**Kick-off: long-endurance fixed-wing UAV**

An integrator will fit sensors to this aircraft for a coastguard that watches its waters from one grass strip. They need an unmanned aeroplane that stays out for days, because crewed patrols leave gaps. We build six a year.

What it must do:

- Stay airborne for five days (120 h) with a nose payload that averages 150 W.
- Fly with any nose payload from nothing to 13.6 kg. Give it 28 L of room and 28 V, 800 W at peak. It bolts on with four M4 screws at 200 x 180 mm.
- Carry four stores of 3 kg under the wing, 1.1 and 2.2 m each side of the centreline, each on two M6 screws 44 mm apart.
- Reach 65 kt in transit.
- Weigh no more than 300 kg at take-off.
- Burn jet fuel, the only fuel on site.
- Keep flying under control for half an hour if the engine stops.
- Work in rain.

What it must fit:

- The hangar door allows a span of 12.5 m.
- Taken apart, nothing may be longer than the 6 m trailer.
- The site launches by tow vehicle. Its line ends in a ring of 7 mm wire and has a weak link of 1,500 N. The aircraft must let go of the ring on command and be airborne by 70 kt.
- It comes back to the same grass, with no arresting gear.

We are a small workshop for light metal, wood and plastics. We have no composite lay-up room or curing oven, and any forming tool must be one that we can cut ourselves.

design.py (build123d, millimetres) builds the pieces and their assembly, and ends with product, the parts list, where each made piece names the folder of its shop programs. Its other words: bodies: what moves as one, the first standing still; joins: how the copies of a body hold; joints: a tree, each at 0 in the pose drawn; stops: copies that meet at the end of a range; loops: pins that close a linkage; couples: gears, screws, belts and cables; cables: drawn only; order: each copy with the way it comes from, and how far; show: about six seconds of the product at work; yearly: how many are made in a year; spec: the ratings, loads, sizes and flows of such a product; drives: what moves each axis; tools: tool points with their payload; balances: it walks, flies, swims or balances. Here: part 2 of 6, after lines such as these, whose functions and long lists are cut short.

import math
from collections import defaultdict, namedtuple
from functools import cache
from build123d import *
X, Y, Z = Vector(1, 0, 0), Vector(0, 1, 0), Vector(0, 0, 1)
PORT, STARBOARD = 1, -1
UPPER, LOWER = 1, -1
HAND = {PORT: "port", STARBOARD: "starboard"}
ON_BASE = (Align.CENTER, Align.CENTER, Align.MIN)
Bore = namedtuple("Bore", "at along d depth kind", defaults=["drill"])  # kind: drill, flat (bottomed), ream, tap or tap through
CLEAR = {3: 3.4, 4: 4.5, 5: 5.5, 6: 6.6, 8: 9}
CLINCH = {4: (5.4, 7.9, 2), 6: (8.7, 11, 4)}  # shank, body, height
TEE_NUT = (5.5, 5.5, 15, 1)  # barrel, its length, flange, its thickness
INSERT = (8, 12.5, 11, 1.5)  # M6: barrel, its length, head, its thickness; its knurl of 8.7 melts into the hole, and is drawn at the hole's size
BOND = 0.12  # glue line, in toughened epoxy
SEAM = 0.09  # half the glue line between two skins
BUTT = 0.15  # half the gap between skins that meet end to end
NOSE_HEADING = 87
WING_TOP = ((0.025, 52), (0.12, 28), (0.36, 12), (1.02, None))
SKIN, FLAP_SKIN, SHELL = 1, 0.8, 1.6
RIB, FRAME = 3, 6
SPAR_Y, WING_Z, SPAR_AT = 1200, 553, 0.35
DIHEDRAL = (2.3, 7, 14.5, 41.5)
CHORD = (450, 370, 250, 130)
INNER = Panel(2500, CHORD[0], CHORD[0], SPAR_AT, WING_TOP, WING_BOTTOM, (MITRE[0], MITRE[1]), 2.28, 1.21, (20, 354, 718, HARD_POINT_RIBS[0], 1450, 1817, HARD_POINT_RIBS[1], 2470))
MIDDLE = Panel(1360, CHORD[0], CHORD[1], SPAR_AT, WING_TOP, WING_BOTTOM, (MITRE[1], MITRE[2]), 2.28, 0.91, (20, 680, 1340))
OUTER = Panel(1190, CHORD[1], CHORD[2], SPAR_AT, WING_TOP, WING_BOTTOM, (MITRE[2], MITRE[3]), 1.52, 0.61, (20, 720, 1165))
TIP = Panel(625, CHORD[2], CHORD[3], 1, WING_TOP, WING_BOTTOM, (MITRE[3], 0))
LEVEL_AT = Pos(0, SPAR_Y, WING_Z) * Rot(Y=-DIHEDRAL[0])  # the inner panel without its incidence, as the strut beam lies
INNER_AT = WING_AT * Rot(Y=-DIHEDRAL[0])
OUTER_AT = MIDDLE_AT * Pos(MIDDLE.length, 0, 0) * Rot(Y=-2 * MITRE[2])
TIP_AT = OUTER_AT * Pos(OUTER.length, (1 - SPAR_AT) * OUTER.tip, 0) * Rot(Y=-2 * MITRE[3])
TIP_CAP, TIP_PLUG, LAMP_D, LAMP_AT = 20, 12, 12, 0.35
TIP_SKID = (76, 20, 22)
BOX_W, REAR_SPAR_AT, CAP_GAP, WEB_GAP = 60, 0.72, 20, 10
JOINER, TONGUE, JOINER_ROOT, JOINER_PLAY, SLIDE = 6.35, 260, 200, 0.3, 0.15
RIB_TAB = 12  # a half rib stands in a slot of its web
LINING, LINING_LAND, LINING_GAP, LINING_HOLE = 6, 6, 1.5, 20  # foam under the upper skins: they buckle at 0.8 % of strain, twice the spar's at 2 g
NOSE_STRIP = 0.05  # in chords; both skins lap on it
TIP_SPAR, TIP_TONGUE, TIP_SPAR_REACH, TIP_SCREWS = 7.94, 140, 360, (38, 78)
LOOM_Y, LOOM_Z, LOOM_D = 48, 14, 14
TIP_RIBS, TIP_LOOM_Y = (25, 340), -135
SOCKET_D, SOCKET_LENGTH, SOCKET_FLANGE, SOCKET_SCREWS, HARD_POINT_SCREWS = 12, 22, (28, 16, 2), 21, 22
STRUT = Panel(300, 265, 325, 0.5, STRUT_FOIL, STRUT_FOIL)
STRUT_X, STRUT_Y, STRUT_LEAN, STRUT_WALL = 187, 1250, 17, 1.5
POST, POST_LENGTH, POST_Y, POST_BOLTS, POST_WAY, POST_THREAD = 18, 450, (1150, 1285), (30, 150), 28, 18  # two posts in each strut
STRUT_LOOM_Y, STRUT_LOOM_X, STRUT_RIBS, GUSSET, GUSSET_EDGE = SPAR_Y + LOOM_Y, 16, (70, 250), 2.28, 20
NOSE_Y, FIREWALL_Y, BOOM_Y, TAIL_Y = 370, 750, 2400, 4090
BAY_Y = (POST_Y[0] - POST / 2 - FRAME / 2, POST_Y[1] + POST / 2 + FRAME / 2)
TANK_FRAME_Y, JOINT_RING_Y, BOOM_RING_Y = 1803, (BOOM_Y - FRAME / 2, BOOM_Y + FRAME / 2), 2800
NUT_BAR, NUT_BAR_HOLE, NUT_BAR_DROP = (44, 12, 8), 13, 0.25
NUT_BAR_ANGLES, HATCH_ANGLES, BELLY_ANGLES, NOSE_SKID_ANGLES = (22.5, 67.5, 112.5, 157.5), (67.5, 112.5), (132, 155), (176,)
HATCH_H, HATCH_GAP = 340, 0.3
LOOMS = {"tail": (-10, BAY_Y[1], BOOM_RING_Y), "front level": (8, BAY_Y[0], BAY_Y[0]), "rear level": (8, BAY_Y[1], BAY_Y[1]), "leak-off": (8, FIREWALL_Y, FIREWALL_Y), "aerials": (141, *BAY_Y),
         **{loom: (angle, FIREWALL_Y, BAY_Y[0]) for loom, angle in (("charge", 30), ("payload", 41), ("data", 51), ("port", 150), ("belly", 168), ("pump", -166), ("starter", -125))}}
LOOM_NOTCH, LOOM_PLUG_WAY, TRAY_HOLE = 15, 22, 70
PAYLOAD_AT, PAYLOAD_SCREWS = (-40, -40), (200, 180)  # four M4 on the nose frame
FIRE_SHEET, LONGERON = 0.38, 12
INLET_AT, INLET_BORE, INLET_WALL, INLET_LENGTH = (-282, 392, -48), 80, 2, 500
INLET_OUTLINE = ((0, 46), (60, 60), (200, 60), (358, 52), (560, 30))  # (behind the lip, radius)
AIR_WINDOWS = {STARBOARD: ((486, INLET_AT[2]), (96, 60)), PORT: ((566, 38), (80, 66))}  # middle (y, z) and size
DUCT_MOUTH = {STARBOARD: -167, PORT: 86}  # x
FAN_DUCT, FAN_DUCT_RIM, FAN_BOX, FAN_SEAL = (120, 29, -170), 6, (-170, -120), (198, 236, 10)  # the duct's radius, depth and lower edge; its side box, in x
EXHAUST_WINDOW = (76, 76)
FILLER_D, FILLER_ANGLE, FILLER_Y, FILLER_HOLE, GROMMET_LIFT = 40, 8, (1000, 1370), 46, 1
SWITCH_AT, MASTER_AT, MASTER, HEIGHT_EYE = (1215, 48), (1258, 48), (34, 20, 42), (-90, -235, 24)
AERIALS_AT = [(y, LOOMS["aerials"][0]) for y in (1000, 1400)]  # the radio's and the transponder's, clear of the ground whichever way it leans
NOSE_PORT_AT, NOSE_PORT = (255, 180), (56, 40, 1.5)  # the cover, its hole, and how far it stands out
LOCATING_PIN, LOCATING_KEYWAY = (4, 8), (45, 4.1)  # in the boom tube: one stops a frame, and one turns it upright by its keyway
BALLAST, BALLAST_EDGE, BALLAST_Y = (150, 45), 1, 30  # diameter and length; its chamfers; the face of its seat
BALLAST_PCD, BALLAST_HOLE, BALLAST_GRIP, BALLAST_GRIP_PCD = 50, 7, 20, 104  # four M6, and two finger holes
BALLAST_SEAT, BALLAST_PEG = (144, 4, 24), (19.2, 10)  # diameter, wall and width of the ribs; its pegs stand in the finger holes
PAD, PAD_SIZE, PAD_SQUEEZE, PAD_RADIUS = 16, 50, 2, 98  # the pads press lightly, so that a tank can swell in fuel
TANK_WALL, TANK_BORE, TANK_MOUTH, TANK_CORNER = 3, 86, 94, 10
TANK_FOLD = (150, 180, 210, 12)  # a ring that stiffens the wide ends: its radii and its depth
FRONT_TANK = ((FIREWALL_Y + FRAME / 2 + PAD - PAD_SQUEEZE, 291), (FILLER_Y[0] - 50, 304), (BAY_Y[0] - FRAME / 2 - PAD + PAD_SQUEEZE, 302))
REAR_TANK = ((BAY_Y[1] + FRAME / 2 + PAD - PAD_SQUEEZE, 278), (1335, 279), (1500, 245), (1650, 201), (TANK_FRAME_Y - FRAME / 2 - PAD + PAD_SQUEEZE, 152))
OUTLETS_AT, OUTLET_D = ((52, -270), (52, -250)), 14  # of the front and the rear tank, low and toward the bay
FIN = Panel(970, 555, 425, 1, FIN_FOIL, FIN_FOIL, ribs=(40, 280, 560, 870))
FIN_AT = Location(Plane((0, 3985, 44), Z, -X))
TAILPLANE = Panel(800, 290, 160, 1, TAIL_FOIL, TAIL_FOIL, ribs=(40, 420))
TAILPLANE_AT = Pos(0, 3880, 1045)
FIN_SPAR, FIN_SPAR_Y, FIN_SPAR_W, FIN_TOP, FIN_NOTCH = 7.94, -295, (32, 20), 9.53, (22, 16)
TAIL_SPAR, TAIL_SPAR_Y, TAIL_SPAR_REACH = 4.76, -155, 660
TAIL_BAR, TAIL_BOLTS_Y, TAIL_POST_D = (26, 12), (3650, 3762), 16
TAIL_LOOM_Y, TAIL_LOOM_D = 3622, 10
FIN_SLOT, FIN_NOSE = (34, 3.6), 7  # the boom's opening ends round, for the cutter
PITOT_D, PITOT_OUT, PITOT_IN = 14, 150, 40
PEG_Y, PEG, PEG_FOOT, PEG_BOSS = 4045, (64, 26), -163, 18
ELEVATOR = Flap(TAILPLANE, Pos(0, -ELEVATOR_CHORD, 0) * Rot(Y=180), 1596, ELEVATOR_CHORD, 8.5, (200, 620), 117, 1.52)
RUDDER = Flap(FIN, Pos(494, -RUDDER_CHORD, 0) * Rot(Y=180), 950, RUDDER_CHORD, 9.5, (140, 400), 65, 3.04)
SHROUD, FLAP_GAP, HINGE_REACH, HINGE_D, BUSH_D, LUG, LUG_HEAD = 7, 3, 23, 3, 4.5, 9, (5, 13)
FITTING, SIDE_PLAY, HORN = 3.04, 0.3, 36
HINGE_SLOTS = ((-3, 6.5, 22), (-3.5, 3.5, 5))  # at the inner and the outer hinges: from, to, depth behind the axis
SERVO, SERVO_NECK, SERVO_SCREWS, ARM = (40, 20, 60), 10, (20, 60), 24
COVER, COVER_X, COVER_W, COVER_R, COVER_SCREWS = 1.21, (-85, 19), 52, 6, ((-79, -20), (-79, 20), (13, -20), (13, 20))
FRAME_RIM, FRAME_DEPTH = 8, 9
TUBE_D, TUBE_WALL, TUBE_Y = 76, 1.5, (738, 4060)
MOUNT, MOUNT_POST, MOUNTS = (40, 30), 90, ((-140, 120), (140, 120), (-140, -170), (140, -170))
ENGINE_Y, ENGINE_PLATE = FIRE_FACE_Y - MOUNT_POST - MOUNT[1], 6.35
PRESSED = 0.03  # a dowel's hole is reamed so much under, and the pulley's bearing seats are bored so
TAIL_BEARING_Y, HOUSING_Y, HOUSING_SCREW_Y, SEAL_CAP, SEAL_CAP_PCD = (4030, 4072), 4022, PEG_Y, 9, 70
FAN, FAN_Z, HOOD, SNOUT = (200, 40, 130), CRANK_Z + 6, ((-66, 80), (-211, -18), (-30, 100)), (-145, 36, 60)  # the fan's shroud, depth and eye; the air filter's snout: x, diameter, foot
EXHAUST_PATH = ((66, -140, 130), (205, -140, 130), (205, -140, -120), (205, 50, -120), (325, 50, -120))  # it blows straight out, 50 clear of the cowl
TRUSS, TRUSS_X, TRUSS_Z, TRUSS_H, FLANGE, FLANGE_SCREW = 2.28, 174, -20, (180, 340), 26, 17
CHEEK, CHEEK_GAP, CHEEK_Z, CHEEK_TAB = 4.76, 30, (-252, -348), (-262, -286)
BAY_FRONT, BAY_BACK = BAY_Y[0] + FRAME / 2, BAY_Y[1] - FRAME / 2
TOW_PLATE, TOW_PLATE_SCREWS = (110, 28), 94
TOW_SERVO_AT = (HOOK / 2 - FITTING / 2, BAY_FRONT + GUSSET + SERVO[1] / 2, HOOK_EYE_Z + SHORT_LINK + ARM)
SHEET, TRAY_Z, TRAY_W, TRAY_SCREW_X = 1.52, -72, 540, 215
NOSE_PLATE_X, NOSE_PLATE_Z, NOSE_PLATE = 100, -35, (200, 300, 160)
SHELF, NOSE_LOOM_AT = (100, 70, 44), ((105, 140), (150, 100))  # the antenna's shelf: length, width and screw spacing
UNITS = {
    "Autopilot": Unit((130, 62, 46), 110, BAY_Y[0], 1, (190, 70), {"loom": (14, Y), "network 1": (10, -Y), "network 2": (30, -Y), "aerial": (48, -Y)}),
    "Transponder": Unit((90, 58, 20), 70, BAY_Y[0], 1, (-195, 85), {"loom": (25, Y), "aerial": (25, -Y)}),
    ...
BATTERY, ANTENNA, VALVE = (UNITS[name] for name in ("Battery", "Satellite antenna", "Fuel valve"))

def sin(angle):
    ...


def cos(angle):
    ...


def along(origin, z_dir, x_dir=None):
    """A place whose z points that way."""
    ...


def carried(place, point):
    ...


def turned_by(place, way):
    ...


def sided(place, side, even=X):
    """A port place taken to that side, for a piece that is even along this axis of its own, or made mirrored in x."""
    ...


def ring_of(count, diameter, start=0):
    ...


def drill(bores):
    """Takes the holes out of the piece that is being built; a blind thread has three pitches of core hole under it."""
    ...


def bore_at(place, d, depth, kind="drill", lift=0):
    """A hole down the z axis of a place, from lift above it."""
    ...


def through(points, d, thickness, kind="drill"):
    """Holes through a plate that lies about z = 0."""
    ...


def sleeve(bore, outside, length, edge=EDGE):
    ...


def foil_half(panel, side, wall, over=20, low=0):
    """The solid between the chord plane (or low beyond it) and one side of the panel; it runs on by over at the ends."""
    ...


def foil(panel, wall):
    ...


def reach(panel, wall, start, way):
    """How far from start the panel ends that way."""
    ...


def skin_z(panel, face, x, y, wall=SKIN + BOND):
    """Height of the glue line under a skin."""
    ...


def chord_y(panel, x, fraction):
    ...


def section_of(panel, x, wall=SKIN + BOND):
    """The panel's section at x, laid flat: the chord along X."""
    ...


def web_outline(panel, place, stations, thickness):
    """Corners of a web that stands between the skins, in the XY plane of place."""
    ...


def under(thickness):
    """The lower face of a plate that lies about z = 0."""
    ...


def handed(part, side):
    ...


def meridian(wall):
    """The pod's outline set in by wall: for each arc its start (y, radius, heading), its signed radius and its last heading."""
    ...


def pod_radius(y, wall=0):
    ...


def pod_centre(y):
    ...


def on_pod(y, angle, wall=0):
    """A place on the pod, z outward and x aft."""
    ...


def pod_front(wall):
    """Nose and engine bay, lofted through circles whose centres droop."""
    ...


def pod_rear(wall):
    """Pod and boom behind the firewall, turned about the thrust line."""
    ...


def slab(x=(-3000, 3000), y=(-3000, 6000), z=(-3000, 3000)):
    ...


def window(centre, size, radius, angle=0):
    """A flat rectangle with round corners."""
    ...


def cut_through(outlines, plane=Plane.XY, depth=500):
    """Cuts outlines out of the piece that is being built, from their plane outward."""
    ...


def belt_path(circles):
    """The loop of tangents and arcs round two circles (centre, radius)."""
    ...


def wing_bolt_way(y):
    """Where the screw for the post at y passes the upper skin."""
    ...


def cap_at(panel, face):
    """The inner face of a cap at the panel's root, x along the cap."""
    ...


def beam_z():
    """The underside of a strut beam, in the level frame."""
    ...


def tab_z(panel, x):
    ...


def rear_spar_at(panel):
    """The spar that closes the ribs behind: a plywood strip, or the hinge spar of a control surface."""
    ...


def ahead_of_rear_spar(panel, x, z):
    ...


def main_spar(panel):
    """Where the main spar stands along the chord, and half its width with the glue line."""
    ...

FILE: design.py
def loom_at(panel, x):
    """Where the loom passes a rib, as (y, z)."""
    if panel is TAILPLANE:
        return TAIL_LOOM_Y - TAILPLANE_AT.position.Y + 20, 0
    if panel is TIP:
        return TIP_LOOM_Y * (1 - 0.4 * x / TIP.length), 6 - 3 * x / TIP.length
    return LOOM_Y, LOOM_Z * (chord_y(panel, x, 1) - chord_y(panel, x, 0)) / CHORD[0]


def make_nose_rib(panel, x):
    centre, half = main_spar(panel)
    section, nose = section_of(panel, x + RIB / 2), chord_y(panel, x, 0)
    with BuildPart() as rib:
        with BuildSketch(under(RIB)):
            add(section)
            split(bisect_by=Plane.YZ.offset(centre - half), keep=Keep.BOTTOM)
            if panel.web:
                split(bisect_by=Plane.YZ.offset(chord_y(panel, x + RIB / 2, NOSE_STRIP) + BOND), keep=Keep.TOP)
                with Locations((-half, tab_z(panel, x))):
                    Rectangle(2 * (panel.web + BOND), RIB_TAB)
            if panel in (INNER, MIDDLE):
                with Locations((nose * 0.5, nose * -0.07)):
                    SlotOverall(round(nose * -0.4), round(nose * -0.17), mode=Mode.SUBTRACT)
            if panel is TAILPLANE and x == panel.ribs[0]:
                with Locations(loom_at(panel, x)):
                    Circle(TAIL_LOOM_D / 2, mode=Mode.SUBTRACT)
        extrude(amount=RIB)
    return rib.part


def make_rear_rib(panel, x):
    centre, half = main_spar(panel)
    section = section_of(panel, x + RIB / 2)
    back = [(chord_y(panel, x, 0.85) if panel is TIP else ahead_of_rear_spar(panel, x, z), z) for z in (-100, 100)]
    loom = loom_at(panel, x)
    with BuildPart() as rib:
        with BuildSketch(under(RIB)):
            add(section)
            Polygon((centre + half, -100), *back, (centre + half, 100), align=None, mode=Mode.INTERSECT)
            if panel.web:
                with Locations((half, tab_z(panel, x))):
                    Rectangle(2 * (panel.web + BOND), RIB_TAB)
            if panel is not TAILPLANE:
                with Locations(loom):
                    Circle(LOOM_D / 2 if panel in (INNER, MIDDLE) else 4, mode=Mode.SUBTRACT)
            if panel in (INNER, MIDDLE):
                with Locations(((loom[0] + back[0][0]) / 2, loom[1] * 0.5)):
                    SlotOverall(round((back[0][0] - loom[0]) * 0.6), round(loom[1] * 1.6), mode=Mode.SUBTRACT)
        extrude(amount=RIB)
    return rib.part


def nose_strips(panel):
    """The places of a panel's nose strips, on the middle of their backs with z forward, and their length."""
    root, tip = (Vector(x, chord_y(panel, x, NOSE_STRIP), 0) for x in (WEB_GAP, panel.length - WEB_GAP))
    count = 2 if panel is INNER else 1
    return [along(root + (tip - root) * ((k + 0.5) / count), (tip - root).cross(Z), tip - root) for k in range(count)], math.floor((tip - root).length / count - 1)


def make_nose_strip(panel, side=PORT):
    """Backs the seam of the skins along the leading edge."""
    places, length = nose_strips(panel)
    with BuildPart() as strip:
        add(foil(panel, SKIN + BOND).moved(places[0].inverse()))
        Box(length, 100, 100, align=ON_BASE, mode=Mode.INTERSECT)
    return handed(strip.part, side)


Lining = namedtuple("Lining", "length flat radius angle place")


def crest_arc():
    """The last arc of the wing's top, in chords from the spar: its centre, its radius, and the headings at its front and its rear end."""
    y, z, heading = -SPAR_AT, 0, NOSE_HEADING
    for radius, end in WING_TOP[:-1]:
        y, z, heading = y + radius * (sin(heading) - sin(end)), z + radius * (cos(end) - cos(heading)), end
    radius = WING_TOP[-1][0]
    centre = Vector(0, y + radius * sin(heading), z - radius * cos(heading))
    edge = Y * (1 - SPAR_AT) - centre
    return centre, radius, heading, math.degrees(math.acos(radius / edge.length) - math.atan2(edge.Y, edge.Z))


@cache
def lining(panel, bay, edge):
    """The foam between two ribs, ahead of (-1) or behind (1) the spar. Its origin is on its glued face, where its flat
    turns into the arc that runs toward the spar along x; z looks into the wing."""
    centre, radius, *headings = crest_arc()
    heading, wall, stations = headings[edge > 0], SKIN + BOND, panel.ribs[bay:bay + 2]
    outward = Vector(0, -sin(heading), cos(heading))
    chords = [chord_y(panel, x, 1) - chord_y(panel, x, 0) for x in stations]
    root, tip = (X * x + centre * chord + outward * (radius * chord - wall) for x, chord in zip(stations, chords))
    across = outward.cross(tip - root).normalized() * -edge
    arc = math.floor(abs(tip.Y) - main_spar(panel)[1] - LINING_GAP)
    flat = math.floor(ahead_of_rear_spar(panel, stations[1], 2 * LOOM_Z) - tip.Y - LINING_GAP) if edge > 0 else LINING_LAND
    length = 5 * math.floor((stations[1] - stations[0] - RIB - 1 - 3 * (panel is not INNER)) / 5)
    radius = round(radius * sum(chords) / 2 - wall)
    return Lining(length, flat, radius, math.degrees(arc / radius), along((root + tip) / 2, across.cross(tip - root) * -edge, across))


def lining_bores(panel, bay, edge):
    """The root linings let the wing's screws through."""
    if panel is not INNER or bay:
        return []
    way = carried(lining(panel, bay, edge).place.inverse(), wing_bolt_way(POST_Y[edge > 0]))
    return [Bore((round(way.X), 0, LINING + 5), -Z, LINING_HOLE, LINING + 7, "flat")]


def make_lining(panel, bay, edge):
    length, flat, radius, angle, _ = lining(panel, bay, edge)
    with BuildPart() as foam:
        Box(flat, length, LINING, align=(Align.MAX, Align.CENTER, Align.MIN))
        with BuildSketch(Plane.YZ):
            Rectangle(length, LINING, align=(Align.CENTER, Align.MIN))
        revolve(axis=Axis((0, 0, radius), -Y), revolution_arc=angle)
        drill(lining_bores(panel, bay, edge))
    return foam.part


def tip_spar_at():
    """On the outer panel's lower cap, under the joint; y is up."""
    return cap_at(OUTER, LOWER) * Pos(X=OUTER.length) * Rot(X=90)


def tip_spar_bores():
    return [Bore((-x, 0, 0), Y, 4, 12, "tap") for x in TIP_SCREWS]


def make_tip_spar():
    own = (OUTER_AT * tip_spar_at()).inverse()
    upright = Pos(Y=main_spar(TIP)[0]) * Rot(X=90)
    blade = [carried(own * TIP_AT * upright, point) for point in web_outline(TIP, upright, (14, 130, 250, TIP_SPAR_REACH), TIP_SPAR)]
    heel = carried(own * OUTER_AT * cap_at(OUTER, UPPER), (OUTER.length - 6, 0, 0))
    with BuildPart() as spar:
        with BuildSketch(under(TIP_SPAR)):
            Polygon((-TIP_TONGUE, 2), (8 - TIP_TONGUE, 0), (0, 0), *((p.X, p.Y) for p in (*blade, heel)), (8 - TIP_TONGUE, heel.Y), (-TIP_TONGUE, heel.Y - 2), align=None)
        extrude(amount=TIP_SPAR)
        drill(tip_spar_bores())
    return spar.part


def lamp_at():
    """The outer end of the lamp's bore in a wing tip cap, z outward."""
    y = chord_y(TIP, TIP.length, LAMP_AT)
    return along((TIP.length + TIP_CAP, y, sum(skin_z(TIP, face, TIP.length, y) for face in (UPPER, LOWER)) / 2), X, Y)


def make_tip_cap(panel, side=PORT):
    """Closes a wing tip or the tailplane; its plug is bonded between the skins. The elevator's rod is drawn out through it."""
    outer, inner = section_of(panel, panel.length, 0), section_of(panel, panel.length)
    box, plane = outer.bounding_box(), Plane.YZ.offset(panel.length)
    back = chord_y(TIP, TIP.length, 0.8) if panel is TIP else -ELEVATOR.chord - HINGE_REACH - 1
    with BuildPart() as cap:
        extrude(plane * outer, amount=TIP_CAP, dir=X)
        with BuildSketch(Plane.XZ):
            with Locations((panel.length, box.center().Y)):
                Ellipse(TIP_CAP, box.size.Y / 2 + 1)
        extrude(amount=400, both=True, mode=Mode.INTERSECT)
        with BuildSketch():
            with Locations((panel.length - TIP_CAP, box.center().X)):
                RectangleRounded(4 * TIP_CAP + 1, box.size.X + 1, TIP_CAP - 2)
        extrude(amount=100, both=True, mode=Mode.INTERSECT)
        with BuildSketch(plane):
            add(inner)
            split(bisect_by=Plane.YZ.offset(back), keep=Keep.BOTTOM)
        extrude(amount=-TIP_PLUG)
        drill([bore_at(lamp_at(), LAMP_D + 2 * BOND, TIP_CAP + TIP_PLUG + 1) if panel is TIP else Bore((panel.length, -ELEVATOR.chord, 0), X, HINGE_D + 0.6, TIP_CAP + 1)])
    return handed(cap.part, side)


def make_tip_skid():
    length, width, height = TIP_SKID
    with BuildPart() as skid:
        with BuildSketch():
            SlotOverall(length, width)
        extrude(amount=-height)
        fillet(skid.edges().group_by(Axis.Z)[0], width / 2 - 2)
        with Locations(Plane(origin=(0, 0, -height), z_dir=-Z, x_dir=X)):
            with GridLocations(TIP_SCREWS[1] - TIP_SCREWS[0], 0, 2, 1):
                CounterBoreHole(CLEAR[4] / 2, 4, height - 5)
    return skid.part


# ---------------------------------------------------------------- Control surfaces, hinges and servo bays


def flap_outline(flap, wall):
    """A round nose about the hinge and two flats to the trailing edge, set in by wall."""
    radius, slope = flap.radius - wall, math.degrees(math.asin(flap.radius / flap.chord))
    shoulder, end = (radius * sin(slope), radius * cos(slope)), (radius / sin(slope), 0)
    with BuildSketch() as outline:
        with BuildLine():
            ThreePointArc(shoulder, (-radius, 0), (shoulder[0], -shoulder[1]))
            Polyline((shoulder[0], -shoulder[1]), end, shoulder)
        make_face()
    return outline.face()


def hinge_slots(flap):
    return [window((way * (x + (a + b) / 2), depth - 30), (b - a, 60), 1.7) for x, (a, b, depth) in zip(flap.hinges, HINGE_SLOTS) for way in (-1, 1)]


def make_flap_skin(flap):
    with BuildPart() as skin:
        with BuildSketch(Plane.YZ.offset(-flap.length / 2)):
            add(flap_outline(flap, 0))
            add(flap_outline(flap, FLAP_SKIN), mode=Mode.SUBTRACT)
            split(bisect_by=Plane.ZX.offset(SEAM), keep=Keep.TOP)
        extrude(amount=flap.length)
        cut_through(hinge_slots(flap))
    return skin.part


def horn_x(flap):
    return flap.hinges[0] + FITTING + SIDE_PLAY


def make_flap_rib(flap, horn=False):
    thickness = FITTING if horn else RIB
    with BuildPart() as rib:
        with BuildSketch(under(thickness)):
            add(flap_outline(flap, FLAP_SKIN + BOND))
            split(bisect_by=Plane.YZ.offset(flap.chord * 0.7), keep=Keep.BOTTOM)
            if horn:
                Polygon((2, 0), (HINGE_SLOTS[0][2] - 2, 0), (HINGE_SLOTS[0][2] - 2, flap.radius - 2), (4, HORN + 2), (-4.2, HORN - 1.5), (2, flap.radius), align=None)
                with Locations((0, HORN)):
                    Circle(4.5)
                    Circle(HINGE_D / 2 + 0.05, mode=Mode.SUBTRACT)
            Circle(HINGE_D / 2 + 0.05, mode=Mode.SUBTRACT)
        extrude(amount=thickness)
    return rib.part


def make_hinge_rod(flap):
    with BuildPart() as rod:
        Cylinder(HINGE_D / 2, flap.length)
    return rod.part


def make_hinge_bracket():
    with BuildPart() as bracket:
        with BuildSketch(under(FITTING)):
            Circle(LUG / 2)
            Rectangle(HINGE_REACH + BOND, LUG, align=(Align.MAX, Align.CENTER))
            with Locations((-HINGE_REACH - BOND, 0)):
                Rectangle(*LUG_HEAD, align=(Align.MAX, Align.CENTER))
            Circle(BUSH_D / 2 + 0.04, mode=Mode.SUBTRACT)
        extrude(amount=FITTING)
    return bracket.part


def make_hinge_bush():
    return sleeve(HINGE_D + 0.1, BUSH_D, FITTING, 0.15)


def rudder_ring(y):
    """A disc that fills the boom, cut flat under the fin's skins; its y is up."""
    with BuildSketch() as ring:
        Circle(pod_radius(y + RUDDER.spar / 2, SHELL + BOND))
        split(bisect_by=Plane.ZX.offset(FIN_AT.position.Z - 0.5), keep=Keep.BOTTOM)
    return ring.face()


def make_hinge_spar(flap):
    """The rudder's ends in a ring on the boom tube."""
    place, panel = rear_spar_at(flap.panel)[0], flap.panel
    ends = {TAILPLANE: (-panel.length, 0, panel.length), FIN: (-1, panel.length - 1), OUTER: (WEB_GAP, panel.length - WEB_GAP - 5)}[panel]
    stations = [carried(place.inverse(), (x, place.position.Y, 0)).X for x in ends]
    corners, ring = web_outline(panel, place, sorted(stations), flap.spar), rudder_ring((FIN_AT * place).position.Y) if flap is RUDDER else None
    with BuildPart() as spar:
        with BuildSketch(under(flap.spar)):
            Polygon(*corners, align=None)
            if flap is RUDDER:
                with Locations(Pos(X=(FIN_AT * place).position.Z) * Rot(Z=90)):
                    add(ring)
                    Circle(TUBE_D / 2 + BOND, mode=Mode.SUBTRACT)
            with Locations([(way * x, 0) for x in flap.hinges for way in (-1, 1)]):
                Rectangle(FITTING + 2 * BOND, LUG + 2 * BOND, mode=Mode.SUBTRACT)
        extrude(amount=flap.spar)
    return spar.part


@cache
def cover_at(flap):
    """A servo's cover, flush with the skin at its edges: x along the hinge from the arm's plane, z outward."""
    middle, up = horn_x(flap) + sum(COVER_X) / 2, turned_by(flap.at, Z)
    ahead, behind = (reach(flap.panel, 0, carried(flap.at, (middle, way * COVER_W / 2 - flap.servo, 0)), up) for way in (-1, 1))
    return flap.at * Pos(horn_x(flap), -flap.servo, (ahead + behind) / 2) * Rot(X=math.degrees(math.atan((behind - ahead) / COVER_W))) * Pos(Z=-COVER / 2)


def make_servo_cover():
    with BuildPart() as cover:
        with BuildSketch(under(COVER)):
            with Locations((sum(COVER_X) / 2, 0)):
                RectangleRounded(COVER_X[1] - COVER_X[0], COVER_W, COVER_R)
            RectangleRounded(FITTING + 2, 36, 2, mode=Mode.SUBTRACT)
            with Locations(*COVER_SCREWS, *((-x, 0) for x in SERVO_SCREWS)):
                Circle(CLEAR[3] / 2, mode=Mode.SUBTRACT)
        extrude(amount=COVER)
    return cover.part


def make_servo_frame(flap, side=PORT):
    """Bonded inside the skin round a servo's window; its origin is that of the cover."""
    length, middle, seat = COVER_X[1] - COVER_X[0], (sum(COVER_X) / 2, 0), Plane.XY.offset(-COVER / 2)
    inside = foil_half(flap.panel, LOWER, SKIN + BOND, 30, 10).moved(cover_at(flap).inverse())
    with BuildPart() as frame:
        with BuildSketch(seat.offset(-FRAME_DEPTH / 2)):
            with Locations(middle):
                RectangleRounded(length + 2 * FRAME_RIM, COVER_W + 2 * FRAME_RIM - 2, COVER_R + 4)
        extrude(amount=FRAME_DEPTH)
        add(inside, mode=Mode.INTERSECT)
        with BuildSketch(seat):
            with Locations(middle):
                RectangleRounded(length + 1.4, COVER_W + 1.4, COVER_R + 0.7)
        extrude(amount=FRAME_DEPTH, mode=Mode.SUBTRACT)
        with BuildSketch(seat):
            with Locations(middle):
                RectangleRounded(length, COVER_W, COVER_R)
        extrude(amount=-FRAME_DEPTH)
        with BuildSketch(seat):
            with Locations((-(SERVO_NECK + SERVO[2]) / 2 + 2.5, 0)):
                RectangleRounded(SERVO_NECK + SERVO[2] + 9, SERVO[0] + 2, 1)
            with Locations(*COVER_SCREWS):
                Circle(1.1)
        extrude(amount=-2 * FRAME_DEPTH, mode=Mode.SUBTRACT)
    return handed(frame.part, side)


# ---------------------------------------------------------------- Fin and tailplane


def fin_spar_width(x):
    return FIN_SPAR_W[0] + (FIN_SPAR_W[1] - FIN_SPAR_W[0]) * x / FIN.length


def make_fin_spar():
    """Stands on a ring round the boom tube, which is its origin."""
    foot = FIN_AT.position.Z
    with BuildPart() as spar:
        with BuildSketch(under(FIN_SPAR)):
            Polygon(*((way * fin_spar_width(x) / 2, foot + x) for way, x in ((-1, -1), (1, -1), (1, FIN.length), (-1, FIN.length))), align=None)
            Circle(pod_radius(FIN_AT.position.Y + FIN_SPAR_Y + FIN_SPAR / 2, SHELL + BOND))
            Circle(TUBE_D / 2 + BOND, mode=Mode.SUBTRACT)
            Rectangle(*LOCATING_KEYWAY, align=(Align.MIN, Align.CENTER), mode=Mode.SUBTRACT)
        extrude(amount=FIN_SPAR)
    return spar.part


def fin_top_bores():
    return through([(y - FIN_AT.position.Y, 0) for y in TAIL_BOLTS_Y], 6, FIN_TOP, "tap through")


def make_fin_rib(x, thickness=RIB):
    """Slides down the fin's spar; the top one carries the tailplane's bolts."""
    section, aft = section_of(FIN, x + thickness / 2), FIN_AT.position.Y
    with BuildPart() as rib:
        with BuildSketch(under(thickness)):
            add(section)
            split(bisect_by=Plane.YZ.offset(ahead_of_rear_spar(FIN, x, 0)), keep=Keep.BOTTOM)
            with Locations((FIN_SPAR_Y, 0)):
                Rectangle(FIN_SPAR + 2 * BOND, fin_spar_width(x - thickness / 2) + 2 * BOND, mode=Mode.SUBTRACT)
            with Locations((TAIL_LOOM_Y - aft, 0)):
                Circle(TAIL_LOOM_D / 2, mode=Mode.SUBTRACT)
            if x == FIN.ribs[-1]:
                with Locations((chord_y(FIN, x, 0), 0)):
                    Rectangle(2 * (PITOT_IN + BOND), PITOT_D + 2 * BOND, mode=Mode.SUBTRACT)
                split(bisect_by=Plane.YZ.offset(chord_y(FIN, x, 0) + PITOT_IN * 0.6), keep=Keep.TOP)
        extrude(amount=thickness)
        if thickness == FIN_TOP:
            drill(fin_top_bores())
    return rib.part


def make_saddle():
    """Fills the gap under the tailplane, and comes off with it on the spacers. Its origin is the fin's top trailing edge."""
    top = FIN_AT * Pos(X=FIN.length)
    height, nose = TAILPLANE_AT.position.Z - top.position.Z, -FIN.tip
    shroud = TAILPLANE_AT.position.Y - ELEVATOR.chord - SHROUD - 4 - top.position.Y
    end = -RUDDER.chord - RUDDER.radius - 2
    section = section_of(FIN, FIN.length, 0)
    with BuildPart() as saddle:
        extrude(Plane(origin=(0, 0, 2 * SLIDE), x_dir=Y, z_dir=Z) * section, amount=height, dir=Z)
        with BuildSketch(Plane.YZ) as side:
            Polygon((nose - 1, 0), (end, 0), (end, 6), (shroud, 11), (shroud, height), (nose - 1, height), align=None)
            fillet(side.vertices().group_by(Axis.X)[0].sort_by(Axis.Y)[-1], height - 3)
        extrude(amount=40, both=True, mode=Mode.INTERSECT)
        add(foil_half(TAILPLANE, LOWER, -3 * SLIDE, 20, 5).moved(Pos(TAILPLANE_AT.position - top.position)), mode=Mode.SUBTRACT)
        drill([Bore((0, y - top.position.Y, height), -Z, d, height + 1) for y, d in (*((y, TAIL_POST_D + 2 * BOND) for y in TAIL_BOLTS_Y), (TAIL_LOOM_Y, TAIL_LOOM_D + 6))])
    return saddle.part


def make_tail_spar():
    stations = [TAIL_SPAR_REACH * k / 3 for k in range(-3, 4)]
    corners = web_outline(TAILPLANE, Pos(Y=TAIL_SPAR_Y) * Rot(X=90), stations, TAIL_SPAR)
    with BuildPart() as spar:
        with BuildSketch(under(TAIL_SPAR)):
            Polygon(*corners, align=None)
            Rectangle(TAIL_BAR[0] + 2 * BOND, TAIL_BAR[1] + 2 * BOND, mode=Mode.SUBTRACT)
        extrude(amount=TAIL_SPAR)
    return spar.part


def tail_bar_bores():
    return through([(0, way * (TAIL_BOLTS_Y[1] - TAIL_BOLTS_Y[0]) / 2) for way in (-1, 1)], CLEAR[6], TAIL_BAR[1])


def make_tail_bar():
    with BuildPart() as bar:
        Box(TAIL_BAR[0], TAIL_BOLTS_Y[1] - TAIL_BOLTS_Y[0] + 24, TAIL_BAR[1])
        drill(tail_bar_bores())
    return bar.part


def make_tail_spacer():
    return sleeve(CLEAR[6], TAIL_POST_D, TAILPLANE_AT.position.Z - TAIL_BAR[1] / 2 - FIN_AT.position.Z - FIN.length)


def make_tail_peg():
    """Hangs under the boom by one screw; its boss stands on the tube. The origin is on the thrust line."""
    chord, thickness = PEG
    with BuildPart() as peg:
        with BuildSketch(Plane.XY.offset(PEG_FOOT)):
            make_face(belt_path((((0, 0), thickness / 2), ((0, chord - thickness / 2 - 3), 3))).edges())
        extrude(amount=-PEG_FOOT)
        fillet(peg.edges().group_by(Axis.Z)[0], 2.5)
        with Locations(along((0, -chord, 0), Y)):
            Cone(pod_radius(PEG_Y - chord, -SLIDE), pod_radius(PEG_Y + chord, -SLIDE), 2 * chord, align=ON_BASE, mode=Mode.SUBTRACT)
        Cylinder(PEG_BOSS / 2, 60, align=(Align.CENTER, Align.CENTER, Align.MAX))
        Cylinder(TUBE_D / 2, 2 * chord, rotation=(90, 0, 0), mode=Mode.SUBTRACT)
        with Locations(along((0, 0, PEG_FOOT), -Z)):
            CounterBoreHole(CLEAR[6] / 2, 5.5, -PEG_FOOT - TUBE_D / 2 - 50)
    return peg.part


# ---------------------------------------------------------------- Struts


@cache
def strut_at():
    """On the port strut's axis, where it crosses the wing bolts: z up along the strut."""
    point = carried(LEVEL_AT, (STRUT_X, 0, beam_z() - POST_THREAD / 2))
    return Pos(point.X, 0, point.Z) * Rot(Y=STRUT_LEAN)


def post_top():
    """The post's mitred end, in its own frame."""
    return Rot(Y=-STRUT_LEAN - DIHEDRAL[0]) * Pos(Z=POST_THREAD / 2)


def post_bores():
    return [bore_at(post_top(), 8, POST_THREAD, "tap"), *(Bore((0, -POST / 2, z - POST_LENGTH), Y, CLEAR[6], POST + 2) for z in POST_BOLTS)]


def post_bolts():
    """Where the port post's bolts pass a bay frame, as (x, z)."""
    return [(point.X, point.Z) for point in (carried(strut_at(), (0, 0, z - POST_LENGTH)) for z in POST_BOLTS)]


def make_post():
    with BuildPart() as post:
        with Locations((0, 0, -POST_LENGTH)):
            Box(POST, POST, POST_LENGTH + 2 * POST, align=ON_BASE)
        split(bisect_by=Plane(post_top()), keep=Keep.BOTTOM)
        drill(post_bores())
    return post.part


def fairing_at():
    return strut_at() * Pos(0, STRUT_Y, 3 - STRUT.length) * Rot(Y=-90)


def make_strut_fairing(side):
    own = fairing_at().inverse()
    ribs = [Plane.YZ.offset(x) * section_of(STRUT, x, STRUT_WALL / 2) for x in STRUT_RIBS]
    with BuildPart() as fairing:
        add(foil(STRUT, 0))
        add(foil(STRUT, STRUT_WALL), mode=Mode.SUBTRACT)
        extrude(ribs, amount=RIB, dir=X)
        with BuildSketch(Plane.YZ.offset(STRUT_RIBS[0] - 1)):
            with Locations([(y - STRUT_Y, 0) for y in POST_Y]):
                Rectangle(POST + 2 * BOND, POST + 2 * BOND)
            with Locations((STRUT_LOOM_Y - STRUT_Y - 12, 0)):
                SlotOverall(60, 22)
        extrude(amount=STRUT_RIBS[1] - STRUT_RIBS[0] + RIB + 2, mode=Mode.SUBTRACT)
        add(pod_rear(-SLIDE).moved(own), mode=Mode.SUBTRACT)
        add(foil_half(INNER, LOWER, -2 * SLIDE, 20, 40).moved(own * INNER_AT), mode=Mode.SUBTRACT)
    return handed(fairing.part, side)


# ---------------------------------------------------------------- Shells of pod and boom, drawn where they stand in the airframe


def nut_bar_angles(y):
    return HATCH_ANGLES + BELLY_ANGLES if y in BAY_Y else NUT_BAR_ANGLES + NOSE_SKID_ANGLES * (y == FIREWALL_Y) if y <= FIREWALL_Y else ()


def nut_bars(y, angles=None):
    """Places of a frame's nut bars, z outward."""
    return [on_pod(y, side * angle, SHELL + NUT_BAR_DROP) for side in (PORT, STARBOARD) for angle in angles or nut_bar_angles(y)]


def shell_screws(y, way, side=None, angles=None):
    """Seats of the screws ahead of (-1) or behind (1) a frame."""
    return [bar * Pos(way * NUT_BAR_HOLE, 0, SHELL + NUT_BAR_DROP) for bar in nut_bars(y, angles) if side in (None, math.copysign(1, bar.position.X))]


def bay_screws(side, angles):
    """Seats of the screws of a hatch or a belly panel."""
    return shell_screws(BAY_Y[0], 1, side, angles) + shell_screws(BAY_Y[1], -1, side, angles)


def screw_bores(seats):
    return [bore_at(seat, CLEAR[4], SHELL + 2, lift=1) for seat in seats]


def nut_bar_bores():
    return [Bore((way * NUT_BAR_HOLE, 0, 0), -Z, 4, NUT_BAR[2] + 2, "tap through") for way in (-1, 1)]


def make_nut_bar():
    with BuildPart() as bar:
        Box(*NUT_BAR, align=(Align.CENTER, Align.CENTER, Align.MAX))
        drill(nut_bar_bores())
    return bar.part


def half_space(side, front, back):
    return slab(sorted((side * SEAM, side * 500)), (front + BUTT, back - BUTT))


def side_plane(side):
    """Looks at a half shell from its side: the sketch's x is aft, its y is up."""
    return Plane.YZ if side == PORT else Plane.YZ.offset(-500)


def nose_cone_bores():
    return [*screw_bores(shell_screws(NOSE_Y, -1)), bore_at(on_pod(*NOSE_PORT_AT), NOSE_PORT[1], 5, "flat", 1)]


def make_nose_cone():
    with BuildPart() as cone:
        add(pod_front(0))
        add(slab(y=(-10, NOSE_Y - BUTT)), mode=Mode.INTERSECT)
        add(pod_front(SHELL), mode=Mode.SUBTRACT)
        drill(nose_cone_bores())
    return cone.part


def make_nose_port_cover():
    """Shuts the round port under the nose, through which a payload may look; z is outward."""
    (outside, hole, proud), own = NOSE_PORT, on_pod(*NOSE_PORT_AT).inverse()
    with BuildPart() as cover:
        Cylinder(outside / 2, 20)
        add(pod_front(-BOND).moved(own), mode=Mode.SUBTRACT)
        with Locations((0, 0, -4)):
            Cylinder(hole / 2 - SLIDE, 10, align=ON_BASE)
        add(pod_front(-proud).moved(own), mode=Mode.INTERSECT)
    return cover.part


def ballast_at():
    """The middle of the ballast seat's face, z aft."""
    return along((0, BALLAST_Y, pod_centre(BALLAST_Y)), Y, X)


def ballast_screws():
    return ring_of(4, BALLAST_PCD)


def ballast_grips():
    return ring_of(2, BALLAST_GRIP_PCD)

def make_ballast_seat():
    """A dish that is bonded all over into the nose cone with epoxy; a cross of ribs takes the inserts and the pegs."""
    (outside, wall, rib), own = BALLAST_SEAT, ballast_at().inverse()
    with BuildPart() as seat:
        with BuildSketch():
            Circle(outside / 2)
        extrude(amount=-BALLAST_Y)
        add(pod_front(SHELL + BOND).moved(own), mode=Mode.INTERSECT)
        with BuildSketch() as pockets:
            Circle(outside / 2 - wall)
            with PolarLocations(0, 2, angular_range=180):
                Rectangle(outside, rib, mode=Mode.SUBTRACT)
            fillet(pockets.vertices(), wall)
        add(extrude(amount=-BALLAST_Y, mode=Mode.PRIVATE) & pod_front(SHELL + BOND + wall).moved(own), mode=Mode.SUBTRACT)
        with BuildSketch():
            with Locations(ballast_grips()):
                Circle(BALLAST_PEG[0] / 2)
        extrude(amount=BALLAST_PEG[1])
        chamfer(seat.edges().group_by(Axis.Z)[-1], BALLAST_EDGE)
        drill([Bore((x, y, 0), -Z, INSERT[0], INSERT[1] + 2, "flat") for x, y in ballast_screws()])
    return seat.part


def ballast_bores():
    return through(ballast_screws(), BALLAST_HOLE, BALLAST[1]) + through(ballast_grips(), BALLAST_GRIP, BALLAST[1])


def make_nose_ballast():
    """Goes in either way up, and bears on the heads of the seat's inserts."""
    with BuildPart() as ballast:
        with BuildSketch(under(BALLAST[1])):
            Circle(BALLAST[0] / 2)
        extrude(amount=BALLAST[1])
        chamfer(ballast.edges().filter_by(GeomType.CIRCLE), BALLAST_EDGE)
        drill(ballast_bores())
    return ballast.part


def cowl_windows(side):
    exhaust = window((ENGINE_Y + EXHAUST_PATH[-1][1], EXHAUST_PATH[-1][2]), EXHAUST_WINDOW, 30)
    return [window(*AIR_WINDOWS[side], 12)] + [exhaust] * (side == PORT)


def cowl_bores(side):
    return screw_bores(shell_screws(NOSE_Y, 1, side) + shell_screws(FIREWALL_Y, -1, side))


def make_cowl(side):
    with BuildPart() as cowl:
        add(pod_front(0))
        add(half_space(side, NOSE_Y, FIREWALL_Y), mode=Mode.INTERSECT)
        add(pod_front(SHELL), mode=Mode.SUBTRACT)
        cut_through(cowl_windows(side), side_plane(side))
        drill(cowl_bores(side))
    return cowl.part


def filler_at(y):
    return on_pod(y, FILLER_ANGLE)


def make_shell(space, bores=(), windows=()):
    """What lies in space of the skin behind the firewall. The pod is divided at its frames to suit the former."""
    with BuildPart() as shell:
        add(pod_rear(0))
        add(space, mode=Mode.INTERSECT)
        add(pod_rear(SHELL), mode=Mode.SUBTRACT)
        cut_through(windows)
        drill(bores)
    return shell.part


def filler_bores(side, tank):
    return [bore_at(filler_at(FILLER_Y[tank]), FILLER_D + 0.5, 5, "flat", 1)] if side == PORT else []


def panel_bore(at):
    return bore_at(on_pod(*at), SOCKET_D + 0.5, 4, "flat", 1)


def front_shell_bores(side):
    screws = shell_screws(FIREWALL_Y, 1, side) + shell_screws(BAY_Y[0], -1, side)
    return screw_bores(screws) + filler_bores(side, 0) + [panel_bore(AERIALS_AT[0])] * (side == PORT)


def make_front_shell(side):
    return make_shell(half_space(side, FIREWALL_Y, BAY_Y[0]), front_shell_bores(side))


def rear_shell_bores(side):
    return screw_bores(shell_screws(BAY_Y[1], 1, side)) + filler_bores(side, 1) + [panel_bore(AERIALS_AT[1])] * (side == PORT)


def make_rear_shell(side):
    return make_shell(half_space(side, BAY_Y[1], TANK_FRAME_Y), rear_shell_bores(side))


def make_waist_shell():
    return make_shell(half_space(PORT, TANK_FRAME_Y, BOOM_Y))


def bay_span(gap):
    return BAY_Y[0] + gap, BAY_Y[1] - gap


def roof_bores():
    """For the two switches, for each strut's posts, and for the plug of its loom, which comes off with the wing."""
    bores = [panel_bore(SWITCH_AT), panel_bore(MASTER_AT)]
    for y, d in ((POST_Y[0], POST_WAY), (POST_Y[1], POST_WAY), (STRUT_LOOM_Y, LOOM_PLUG_WAY)):
        axis = strut_at() * Pos(Y=y)
        depth = next(k for k in range(200, 330) if math.hypot(*tuple(carried(axis, (0, 0, -k)))[::2]) < pod_radius(y))
        bores += [bore_at(sided(axis, side) * Pos(Z=-depth), d, 6, "flat", 6) for side in HAND]
    return bores


def make_bay_roof():
    return make_shell(slab(y=bay_span(BUTT), z=(HATCH_H / 2, 500)), roof_bores())


def belly_bores(side):
    """The height finder looks down through the starboard panel."""
    x, y = HEIGHT_EYE[0], BAY_BACK - UNITS["Height finder"].size[2] / 2
    eye = Bore((x, y, -math.sqrt(pod_radius(y) ** 2 - x**2) - 7), Z, HEIGHT_EYE[2], 16, "flat")
    return screw_bores(bay_screws(side, BELLY_ANGLES)) + [eye] * (side == STARBOARD)


def make_belly_panel(side):
    """One lies on each side of the skid's cheeks, and comes off for the tow release."""
    return make_shell(slab(sorted((side * (CHEEK_GAP / 2 + CHEEK + 3), side * 500)), bay_span(HATCH_GAP), (-500, -HATCH_H / 2)), belly_bores(side))


def hatch_bores():
    return screw_bores(bay_screws(PORT, HATCH_ANGLES))


def make_hatch():
    return make_shell(slab((0, 500), bay_span(HATCH_GAP), (HATCH_GAP - HATCH_H / 2, HATCH_H / 2 - HATCH_GAP)), hatch_bores())


def fin_window():
    """The fin's section where it leaves the boom, seen from above."""
    section = section_of(FIN, 0, -0.2)
    with BuildSketch() as opening:
        add(section)
        with Locations((4 - FIN_SLOT[0] / 2, 0)):
            SlotOverall(*FIN_SLOT)
        with Locations((FIN_NOSE - FIN.root - 0.6, 0)):
            Circle(FIN_NOSE)
    return Plane(origin=(0, FIN_AT.position.Y, 0), x_dir=Y, z_dir=Z) * opening.face()


def peg_bores():
    return [Bore((0, PEG_Y, -pod_radius(PEG_Y) - 1), Z, PEG_BOSS + 1, 6, "flat")]


def make_boom_shell(face):
    space = slab(y=(BOOM_Y + BUTT, TAIL_Y - BUTT), z=sorted((face * SEAM, face * 500)))
    return make_shell(space, windows=[fin_window()]) if face == UPPER else make_shell(space, peg_bores())


def inlet_body(wall):
    """The inlet's fairing as a solid of revolution about y, set in by wall; its origin is the middle of the lip."""
    rows = [(r - wall, y) for y, r in INLET_OUTLINE]
    with BuildPart() as body:
        with BuildSketch():
            with BuildLine():
                flank = Line(rows[1], rows[2])
                TangentArc(rows[1], rows[0], tangent=-Y)
                waist = TangentArc(rows[2], rows[3], tangent=flank % 1)
                TangentArc(rows[3], rows[4], tangent=waist % 1)
                Polyline(rows[4], (0, rows[4][1]), (0, 0), rows[0])
            make_face()
        revolve(axis=Axis.Y)
    return body.part


def make_inlet():
    """Lip and fairing on the starboard cowl; the air turns in through the cowl's window."""
    length, own = FIREWALL_Y - BUTT - INLET_AT[1], Pos(INLET_AT).inverse()
    hollow = inlet_body(INLET_WALL) & slab(y=(14, length - INLET_WALL))
    with BuildPart() as inlet:
        add(inlet_body(0) & slab(y=(-1, length)))
        with Locations(along((0, -1, 0), Y)):
            Cylinder(INLET_BORE / 2, 20, align=ON_BASE, mode=Mode.SUBTRACT)
        fillet(inlet.faces().sort_by(Axis.Y)[0].edges(), 2.5)
        add(hollow, mode=Mode.SUBTRACT)
        add(pod_front(-BOND).moved(own), mode=Mode.SUBTRACT)
    return inlet.part


def make_inlet_tail():
    start, own = FIREWALL_Y + BUTT - INLET_AT[1], Pos(INLET_AT).inverse()
    hollow = inlet_body(INLET_WALL) & slab(y=(start + INLET_WALL, INLET_LENGTH - 70))
    with BuildPart() as tail:
        add(inlet_body(0) & slab(y=(start, INLET_LENGTH)))
        add(hollow, mode=Mode.SUBTRACT)
        add(pod_rear(-BOND).moved(own), mode=Mode.SUBTRACT)
    return tail.part


def duct_at(side):
    """A duct's inboard mouth."""
    return Pos(DUCT_MOUTH[side], *AIR_WINDOWS[side][0])


def make_air_duct(side):
    """Comes off with its cowl."""
    size = AIR_WINDOWS[side][1]
    with BuildPart() as duct:
        with BuildSketch(Plane.YZ):
            RectangleRounded(*(length + 2 * INLET_WALL for length in size), 12 + INLET_WALL)
            RectangleRounded(*size, 12, mode=Mode.SUBTRACT)
        extrude(amount=side * 250)
        add(pod_front(SHELL + BOND).moved(duct_at(side).inverse()), mode=Mode.INTERSECT)
    return duct.part


def fan_duct_outline(inset):
    """As seen from ahead: round the fan, and out to starboard."""
    (radius, _, low), top = FAN_DUCT, AIR_WINDOWS[STARBOARD][0][1] + 56
    with BuildSketch() as outline:
        with Locations((0, FAN_Z)):
            Circle(radius - inset)
        with Locations((FAN_BOX[0] + inset, low + inset)):
            Rectangle(-FAN_BOX[0] - inset, top - low - 2 * inset, align=Align.MIN)
    return outline.face()


def make_fan_duct():
    """The nose frame closes its front. It takes the ram air to the fan's eye, and up a stack to the air filter."""
    (y, z), (length, height), wall = *AIR_WINDOWS[STARBOARD], INLET_WALL
    front, back = NOSE_Y + FRAME / 2 + BOND, NOSE_Y + FRAME / 2 + FAN_DUCT[1]
    stack = Pos(SNOUT[0], ENGINE_Y + EXHAUST_PATH[0][1], z)

    def hollow(inset):
        box = slab((FAN_BOX[0] + inset, FAN_BOX[1] - inset), (front + 2 * wall, y + length / 2 + 8 - inset), (z - height / 2 - 10 + inset, z + 56 - inset))
        chimney = stack * Solid.make_cylinder(SNOUT[1] / 2 + 4 - inset, SNOUT[2] - 5 - z)
        return [Solid.extrude(frame_at(front + inset) * fan_duct_outline(inset), Y * (back - front - 2 * inset)), box, chimney]

    with BuildPart() as duct:
        add(hollow(0))
        add(hollow(wall), mode=Mode.SUBTRACT)
        add(Solid.extrude(frame_at(front) * fan_duct_outline(FAN_DUCT_RIM), Y * wall), mode=Mode.SUBTRACT)
        drill([Bore((0, back, FAN_Z), -Y, FAN[0] + 12, wall)])
        cut_through([window((y, z), (length + 2 * wall + 2, height + 2 * wall + 2), 15)], Plane.YZ.offset(FAN_BOX[0]), wall)
    return duct.part


# ---------------------------------------------------------------- Frames, longerons and tanks


def frame_at(y):
    """A frame's x is the airframe's, its y is up and its z looks forward."""
    return Pos(Y=y) * Rot(X=90)


def longeron_z(y, face, depth):
    return pod_centre(y) + face * math.sqrt(pod_radius(y, SHELL + BOND + depth) ** 2 - (LONGERON / 2) ** 2)


def truss_screws(end):
    """Heights of the screws in a truss's front (0) or rear (1) flange, from its middle."""
    return [k * (TRUSS_H[end] / 2 - 25) for k in (-1, 0, 1)]


def nose_plate_screws():
    return [k * (NOSE_PLATE[1] / 2 - 25) for k in (-1, 1)]


def tee_nuts(y):
    """A frame's tee nuts: x, z and the side of the frame that their screws come from."""
    nuts = [(unit.at[0] + way * unit.screws / 2, unit.at[1], unit.side) for unit in UNITS.values() if unit.frame == y for way in (-1, 1)]
    if y in (NOSE_Y, FIREWALL_Y):
        nuts += [(way * (TRUSS_X + FLANGE_SCREW), TRUSS_Z + z, 1 if y == NOSE_Y else -1) for way in (-1, 1) for z in truss_screws(y == FIREWALL_Y)]
    if y == NOSE_Y:
        nuts += [(NOSE_PLATE_X + FLANGE_SCREW, NOSE_PLATE_Z + z, -1) for z in nose_plate_screws()]
        nuts += [(way * SHELF[2] / 2, ANTENNA.at[1] - FLANGE_SCREW, -1) for way in (-1, 1)]
        nuts += [(PAYLOAD_AT[0] + i * PAYLOAD_SCREWS[0] / 2, PAYLOAD_AT[1] + j * PAYLOAD_SCREWS[1] / 2, -1) for i in (-1, 1) for j in (-1, 1)]
    if y == BAY_Y[0]:
        nuts += [(*at, 1) for at in tow_plate_screws()]
    if y in BAY_Y:
        nuts += [(way * TRAY_SCREW_X, TRAY_Z - FLANGE_SCREW, 1 if y == BAY_Y[0] else -1) for way in (-1, 1)]
    return nuts


def tow_servo_screws():
    return [(TOW_SERVO_AT[0] - x, TOW_SERVO_AT[2]) for x in SERVO_SCREWS]


def tow_plate_middle():
    return TOW_SERVO_AT[0] - sum(SERVO_SCREWS) / 2, TOW_SERVO_AT[2]


def tow_plate_screws():
    x, z = tow_plate_middle()
    return [(x + way * TOW_PLATE_SCREWS / 2, z) for way in (-1, 1)]


def frame_holes(y):
    """A frame's round holes: x, z, diameter."""
    holes = [(x, z, TEE_NUT[0]) for x, z, _ in tee_nuts(y)]
    holes += [(0, 0, TUBE_D + 2 * BOND)] if y != NOSE_Y else [(*at, 20) for at in NOSE_LOOM_AT]
    if y == FIREWALL_Y:
        holes += [(*screw, CLEAR[6]) for at in MOUNTS for screw in mount_screws(at)]
    if y in BAY_Y:
        holes += [(way * x, z, CLEAR[6]) for x, z in post_bolts() for way in (-1, 1)] + [(*OUTLETS_AT[BAY_Y.index(y)], OUTLET_D + 4)]
    if y == BAY_Y[0]:
        holes += [(*at, 8) for at in tow_servo_screws()]
    if y == TANK_FRAME_Y:
        holes += [(*at, 50) for at in ring_of(4, 2 * PAD_RADIUS, 45)]
    return holes


def frame_radius(y):
    return min(pod_radius(y + way * FRAME / 2, SHELL + BOND) for way in (-1, 1)) - (0.4 if y == NOSE_Y else 0)


def cheek_slots():
    with BuildSketch() as slots:
        with Locations([(way * (CHEEK_GAP + CHEEK) / 2, sum(CHEEK_TAB) / 2) for way in (-1, 1)]):
            Rectangle(CHEEK + 2 * BOND, CHEEK_TAB[0] - CHEEK_TAB[1] + 2 * BOND)
    return slots.faces()


def located():
    """The plates that pins locate on the boom tube: y, thickness, and the way that they are pushed on."""
    return {**{y: (FRAME, 1) for y in (TANK_FRAME_Y, BAY_Y[1], FIREWALL_Y)}, FIN_AT.position.Y + FIN_SPAR_Y: (FIN_SPAR, -1)}


def locating_pins(y):
    """Their feet, inside the tube's wall: the key to port, and the stop to starboard."""
    (thickness, way), foot = located()[y], TUBE_D / 2 - TUBE_WALL
    return [along((foot, y, 0), X), along((-foot, y + way * (thickness + LOCATING_PIN[0]) / 2, 0), -X)]


def make_frame(y, thickness=FRAME):
    radius, centre = frame_radius(y), Pos(Y=pod_centre(y))
    notches = [(side * angle, NUT_BAR[1] + 0.16, NUT_BAR[2] + 2) for side in (-1, 1) for angle in nut_bar_angles(y)]
    notches += [(angle, LOOM_NOTCH, LOOM_NOTCH) for angle, first, last in LOOMS.values() if first <= y <= last]
    for face in (UPPER, LOWER) if y <= BOOM_Y else ():
        floor = min(face * (longeron_z(y + way * FRAME / 2, face, LONGERON) - pod_centre(y)) for way in (-1, 1))
        notches.append((90 - 90 * face, LONGERON + 0.16, radius - floor + BOND))
    holes, slots = frame_holes(y), cheek_slots()
    with BuildPart() as frame:
        with BuildSketch(under(thickness)):
            with Locations(centre):
                Circle(radius)
            for angle, width, depth in notches:
                with Locations(centre * Rot(Z=-angle) * Pos(Y=radius)):
                    Rectangle(width, 2 * depth, mode=Mode.SUBTRACT)
            for x, z, d in holes:
                with Locations((x, z)):
                    Circle(d / 2, mode=Mode.SUBTRACT)
            if y in located():
                Rectangle(*LOCATING_KEYWAY, align=(Align.MIN, Align.CENTER), mode=Mode.SUBTRACT)
            if y in BAY_Y:
                add(slots, mode=Mode.SUBTRACT)
                with Locations([(way * 150, -160) for way in (-1, 1)]):
                    Circle(42, mode=Mode.SUBTRACT)
        extrude(amount=thickness)
    return frame.part


def make_gusset():
    """Backs the four post bolts of a bay frame."""
    (x0, z0), (x1, z1) = bolts = post_bolts()
    with BuildPart() as gusset:
        with BuildSketch(under(GUSSET)):
            Polygon((-x0, z0), (x0, z0), (x1, z1), (-x1, z1), align=None)
            offset(amount=GUSSET_EDGE)
            with Locations((0, (z0 + z1) / 2)):
                RectangleRounded(90, 76, 20, mode=Mode.SUBTRACT)
            with Locations([(way * x, z) for x, z in bolts for way in (-1, 1)]):
                Circle(CLINCH[6][0] / 2, mode=Mode.SUBTRACT)
        extrude(amount=GUSSET)
    return gusset.part


def make_longeron(face, front, back):
    """Backs the shells' seam along the top or the belly; its x is aft and its y is up."""
    stations = [front, *(y for y in (560, FIREWALL_Y, *(arc[0] for arc in meridian(0))) if front + 20 < y < back - 20), back]
    stations.sort()
    with BuildPart() as longeron:
        with BuildSketch(under(LONGERON)):
            with BuildLine():
                for depth in (0, LONGERON):
                    for a, b in zip(stations, stations[1:]):
                        points = [(y, longeron_z(y, face, depth)) for y in (a, (a + b) / 2, b)]
                        Line(points[0], points[2]) if a >= meridian(0)[-1][0] else ThreePointArc(*points)
                for y in (front, back):
                    Line((y, longeron_z(y, face, 0)), (y, longeron_z(y, face, LONGERON)))
            make_face()
        extrude(amount=LONGERON)
    return longeron.part


def housing_screws():
    """Seats on the tube of the screws that hold the tail housing, the lowest of them through the peg."""
    return [along(Vector(sin(angle), 0, cos(angle)) * (TUBE_D / 2) + Y * HOUSING_SCREW_Y, (sin(angle), 0, cos(angle)), Y) for angle in (-60, 60, 180)]


def tube_bores():
    pins = [bore_at(foot, LOCATING_PIN[0] - PRESSED, 1, "ream", TUBE_WALL) for y in located() for foot in locating_pins(y)]
    return [bore_at(seat, CLEAR[6], TUBE_WALL + 4) for seat in housing_screws()] + pins


def make_boom_tube():
    with BuildPart() as tube:
        with BuildSketch(Plane.XZ.offset(-TUBE_Y[1])):
            Circle(TUBE_D / 2)
            Circle(TUBE_D / 2 - TUBE_WALL, mode=Mode.SUBTRACT)
        extrude(amount=TUBE_Y[1] - TUBE_Y[0])
        drill(tube_bores())
    return tube.part


def tank_solid(rows, wall):
    """A ring about the boom tube, set in by wall; its bore is narrowest halfway, where the mould's cores meet."""
    front, back = rows[0][0], rows[-1][0]
    inner, middle, outer, depth = TANK_FOLD
    folds = [[(inner, y), (middle, y + way * depth), (outer, y)][::way] if r > outer else [] for (y, r), way in ((rows[0], 1), (rows[-1], -1))]
    with BuildPart() as tank:
        with BuildSketch() as section:
            Polygon((TANK_MOUTH / 2, front), *folds[0], *((r, y) for y, r in rows), *folds[1], (TANK_MOUTH / 2, back), (TANK_BORE / 2, (front + back) / 2), align=None)
            fillet([corner for corner in section.vertices() if min(corner.Y - front, back - corner.Y) < depth + 0.01], TANK_CORNER)
            if wall:
                offset(amount=-wall, kind=Kind.INTERSECTION)
        revolve(axis=Axis.Y)
    return tank.part


def outlet_at(rows):
    """A tank's outlet, z outward."""
    (x, z), row, way = (OUTLETS_AT[0], -1, Y) if rows is FRONT_TANK else (OUTLETS_AT[1], 0, -Y)
    return along((x, rows[row][0], z), way)


def grommet_at(rows):
    """Where the filler's neck enters a tank, z outward; the grommet's brim stands just clear of the sloping wall."""
    place = filler_at(FILLER_Y[rows is REAR_TANK])
    points = tank_solid(rows, 0).solid().find_intersection_points(Axis(place.position, turned_by(place, -Z)))
    return place * Pos(Z=GROMMET_LIFT - min((point - place.position).length for point, _ in points))


def tank_bores(rows):
    return [bore_at(grommet_at(rows), FILLER_HOLE, TANK_WALL + 5 + GROMMET_LIFT, "flat", 3), bore_at(outlet_at(rows), OUTLET_D, TANK_WALL + 2, "flat", 1)]
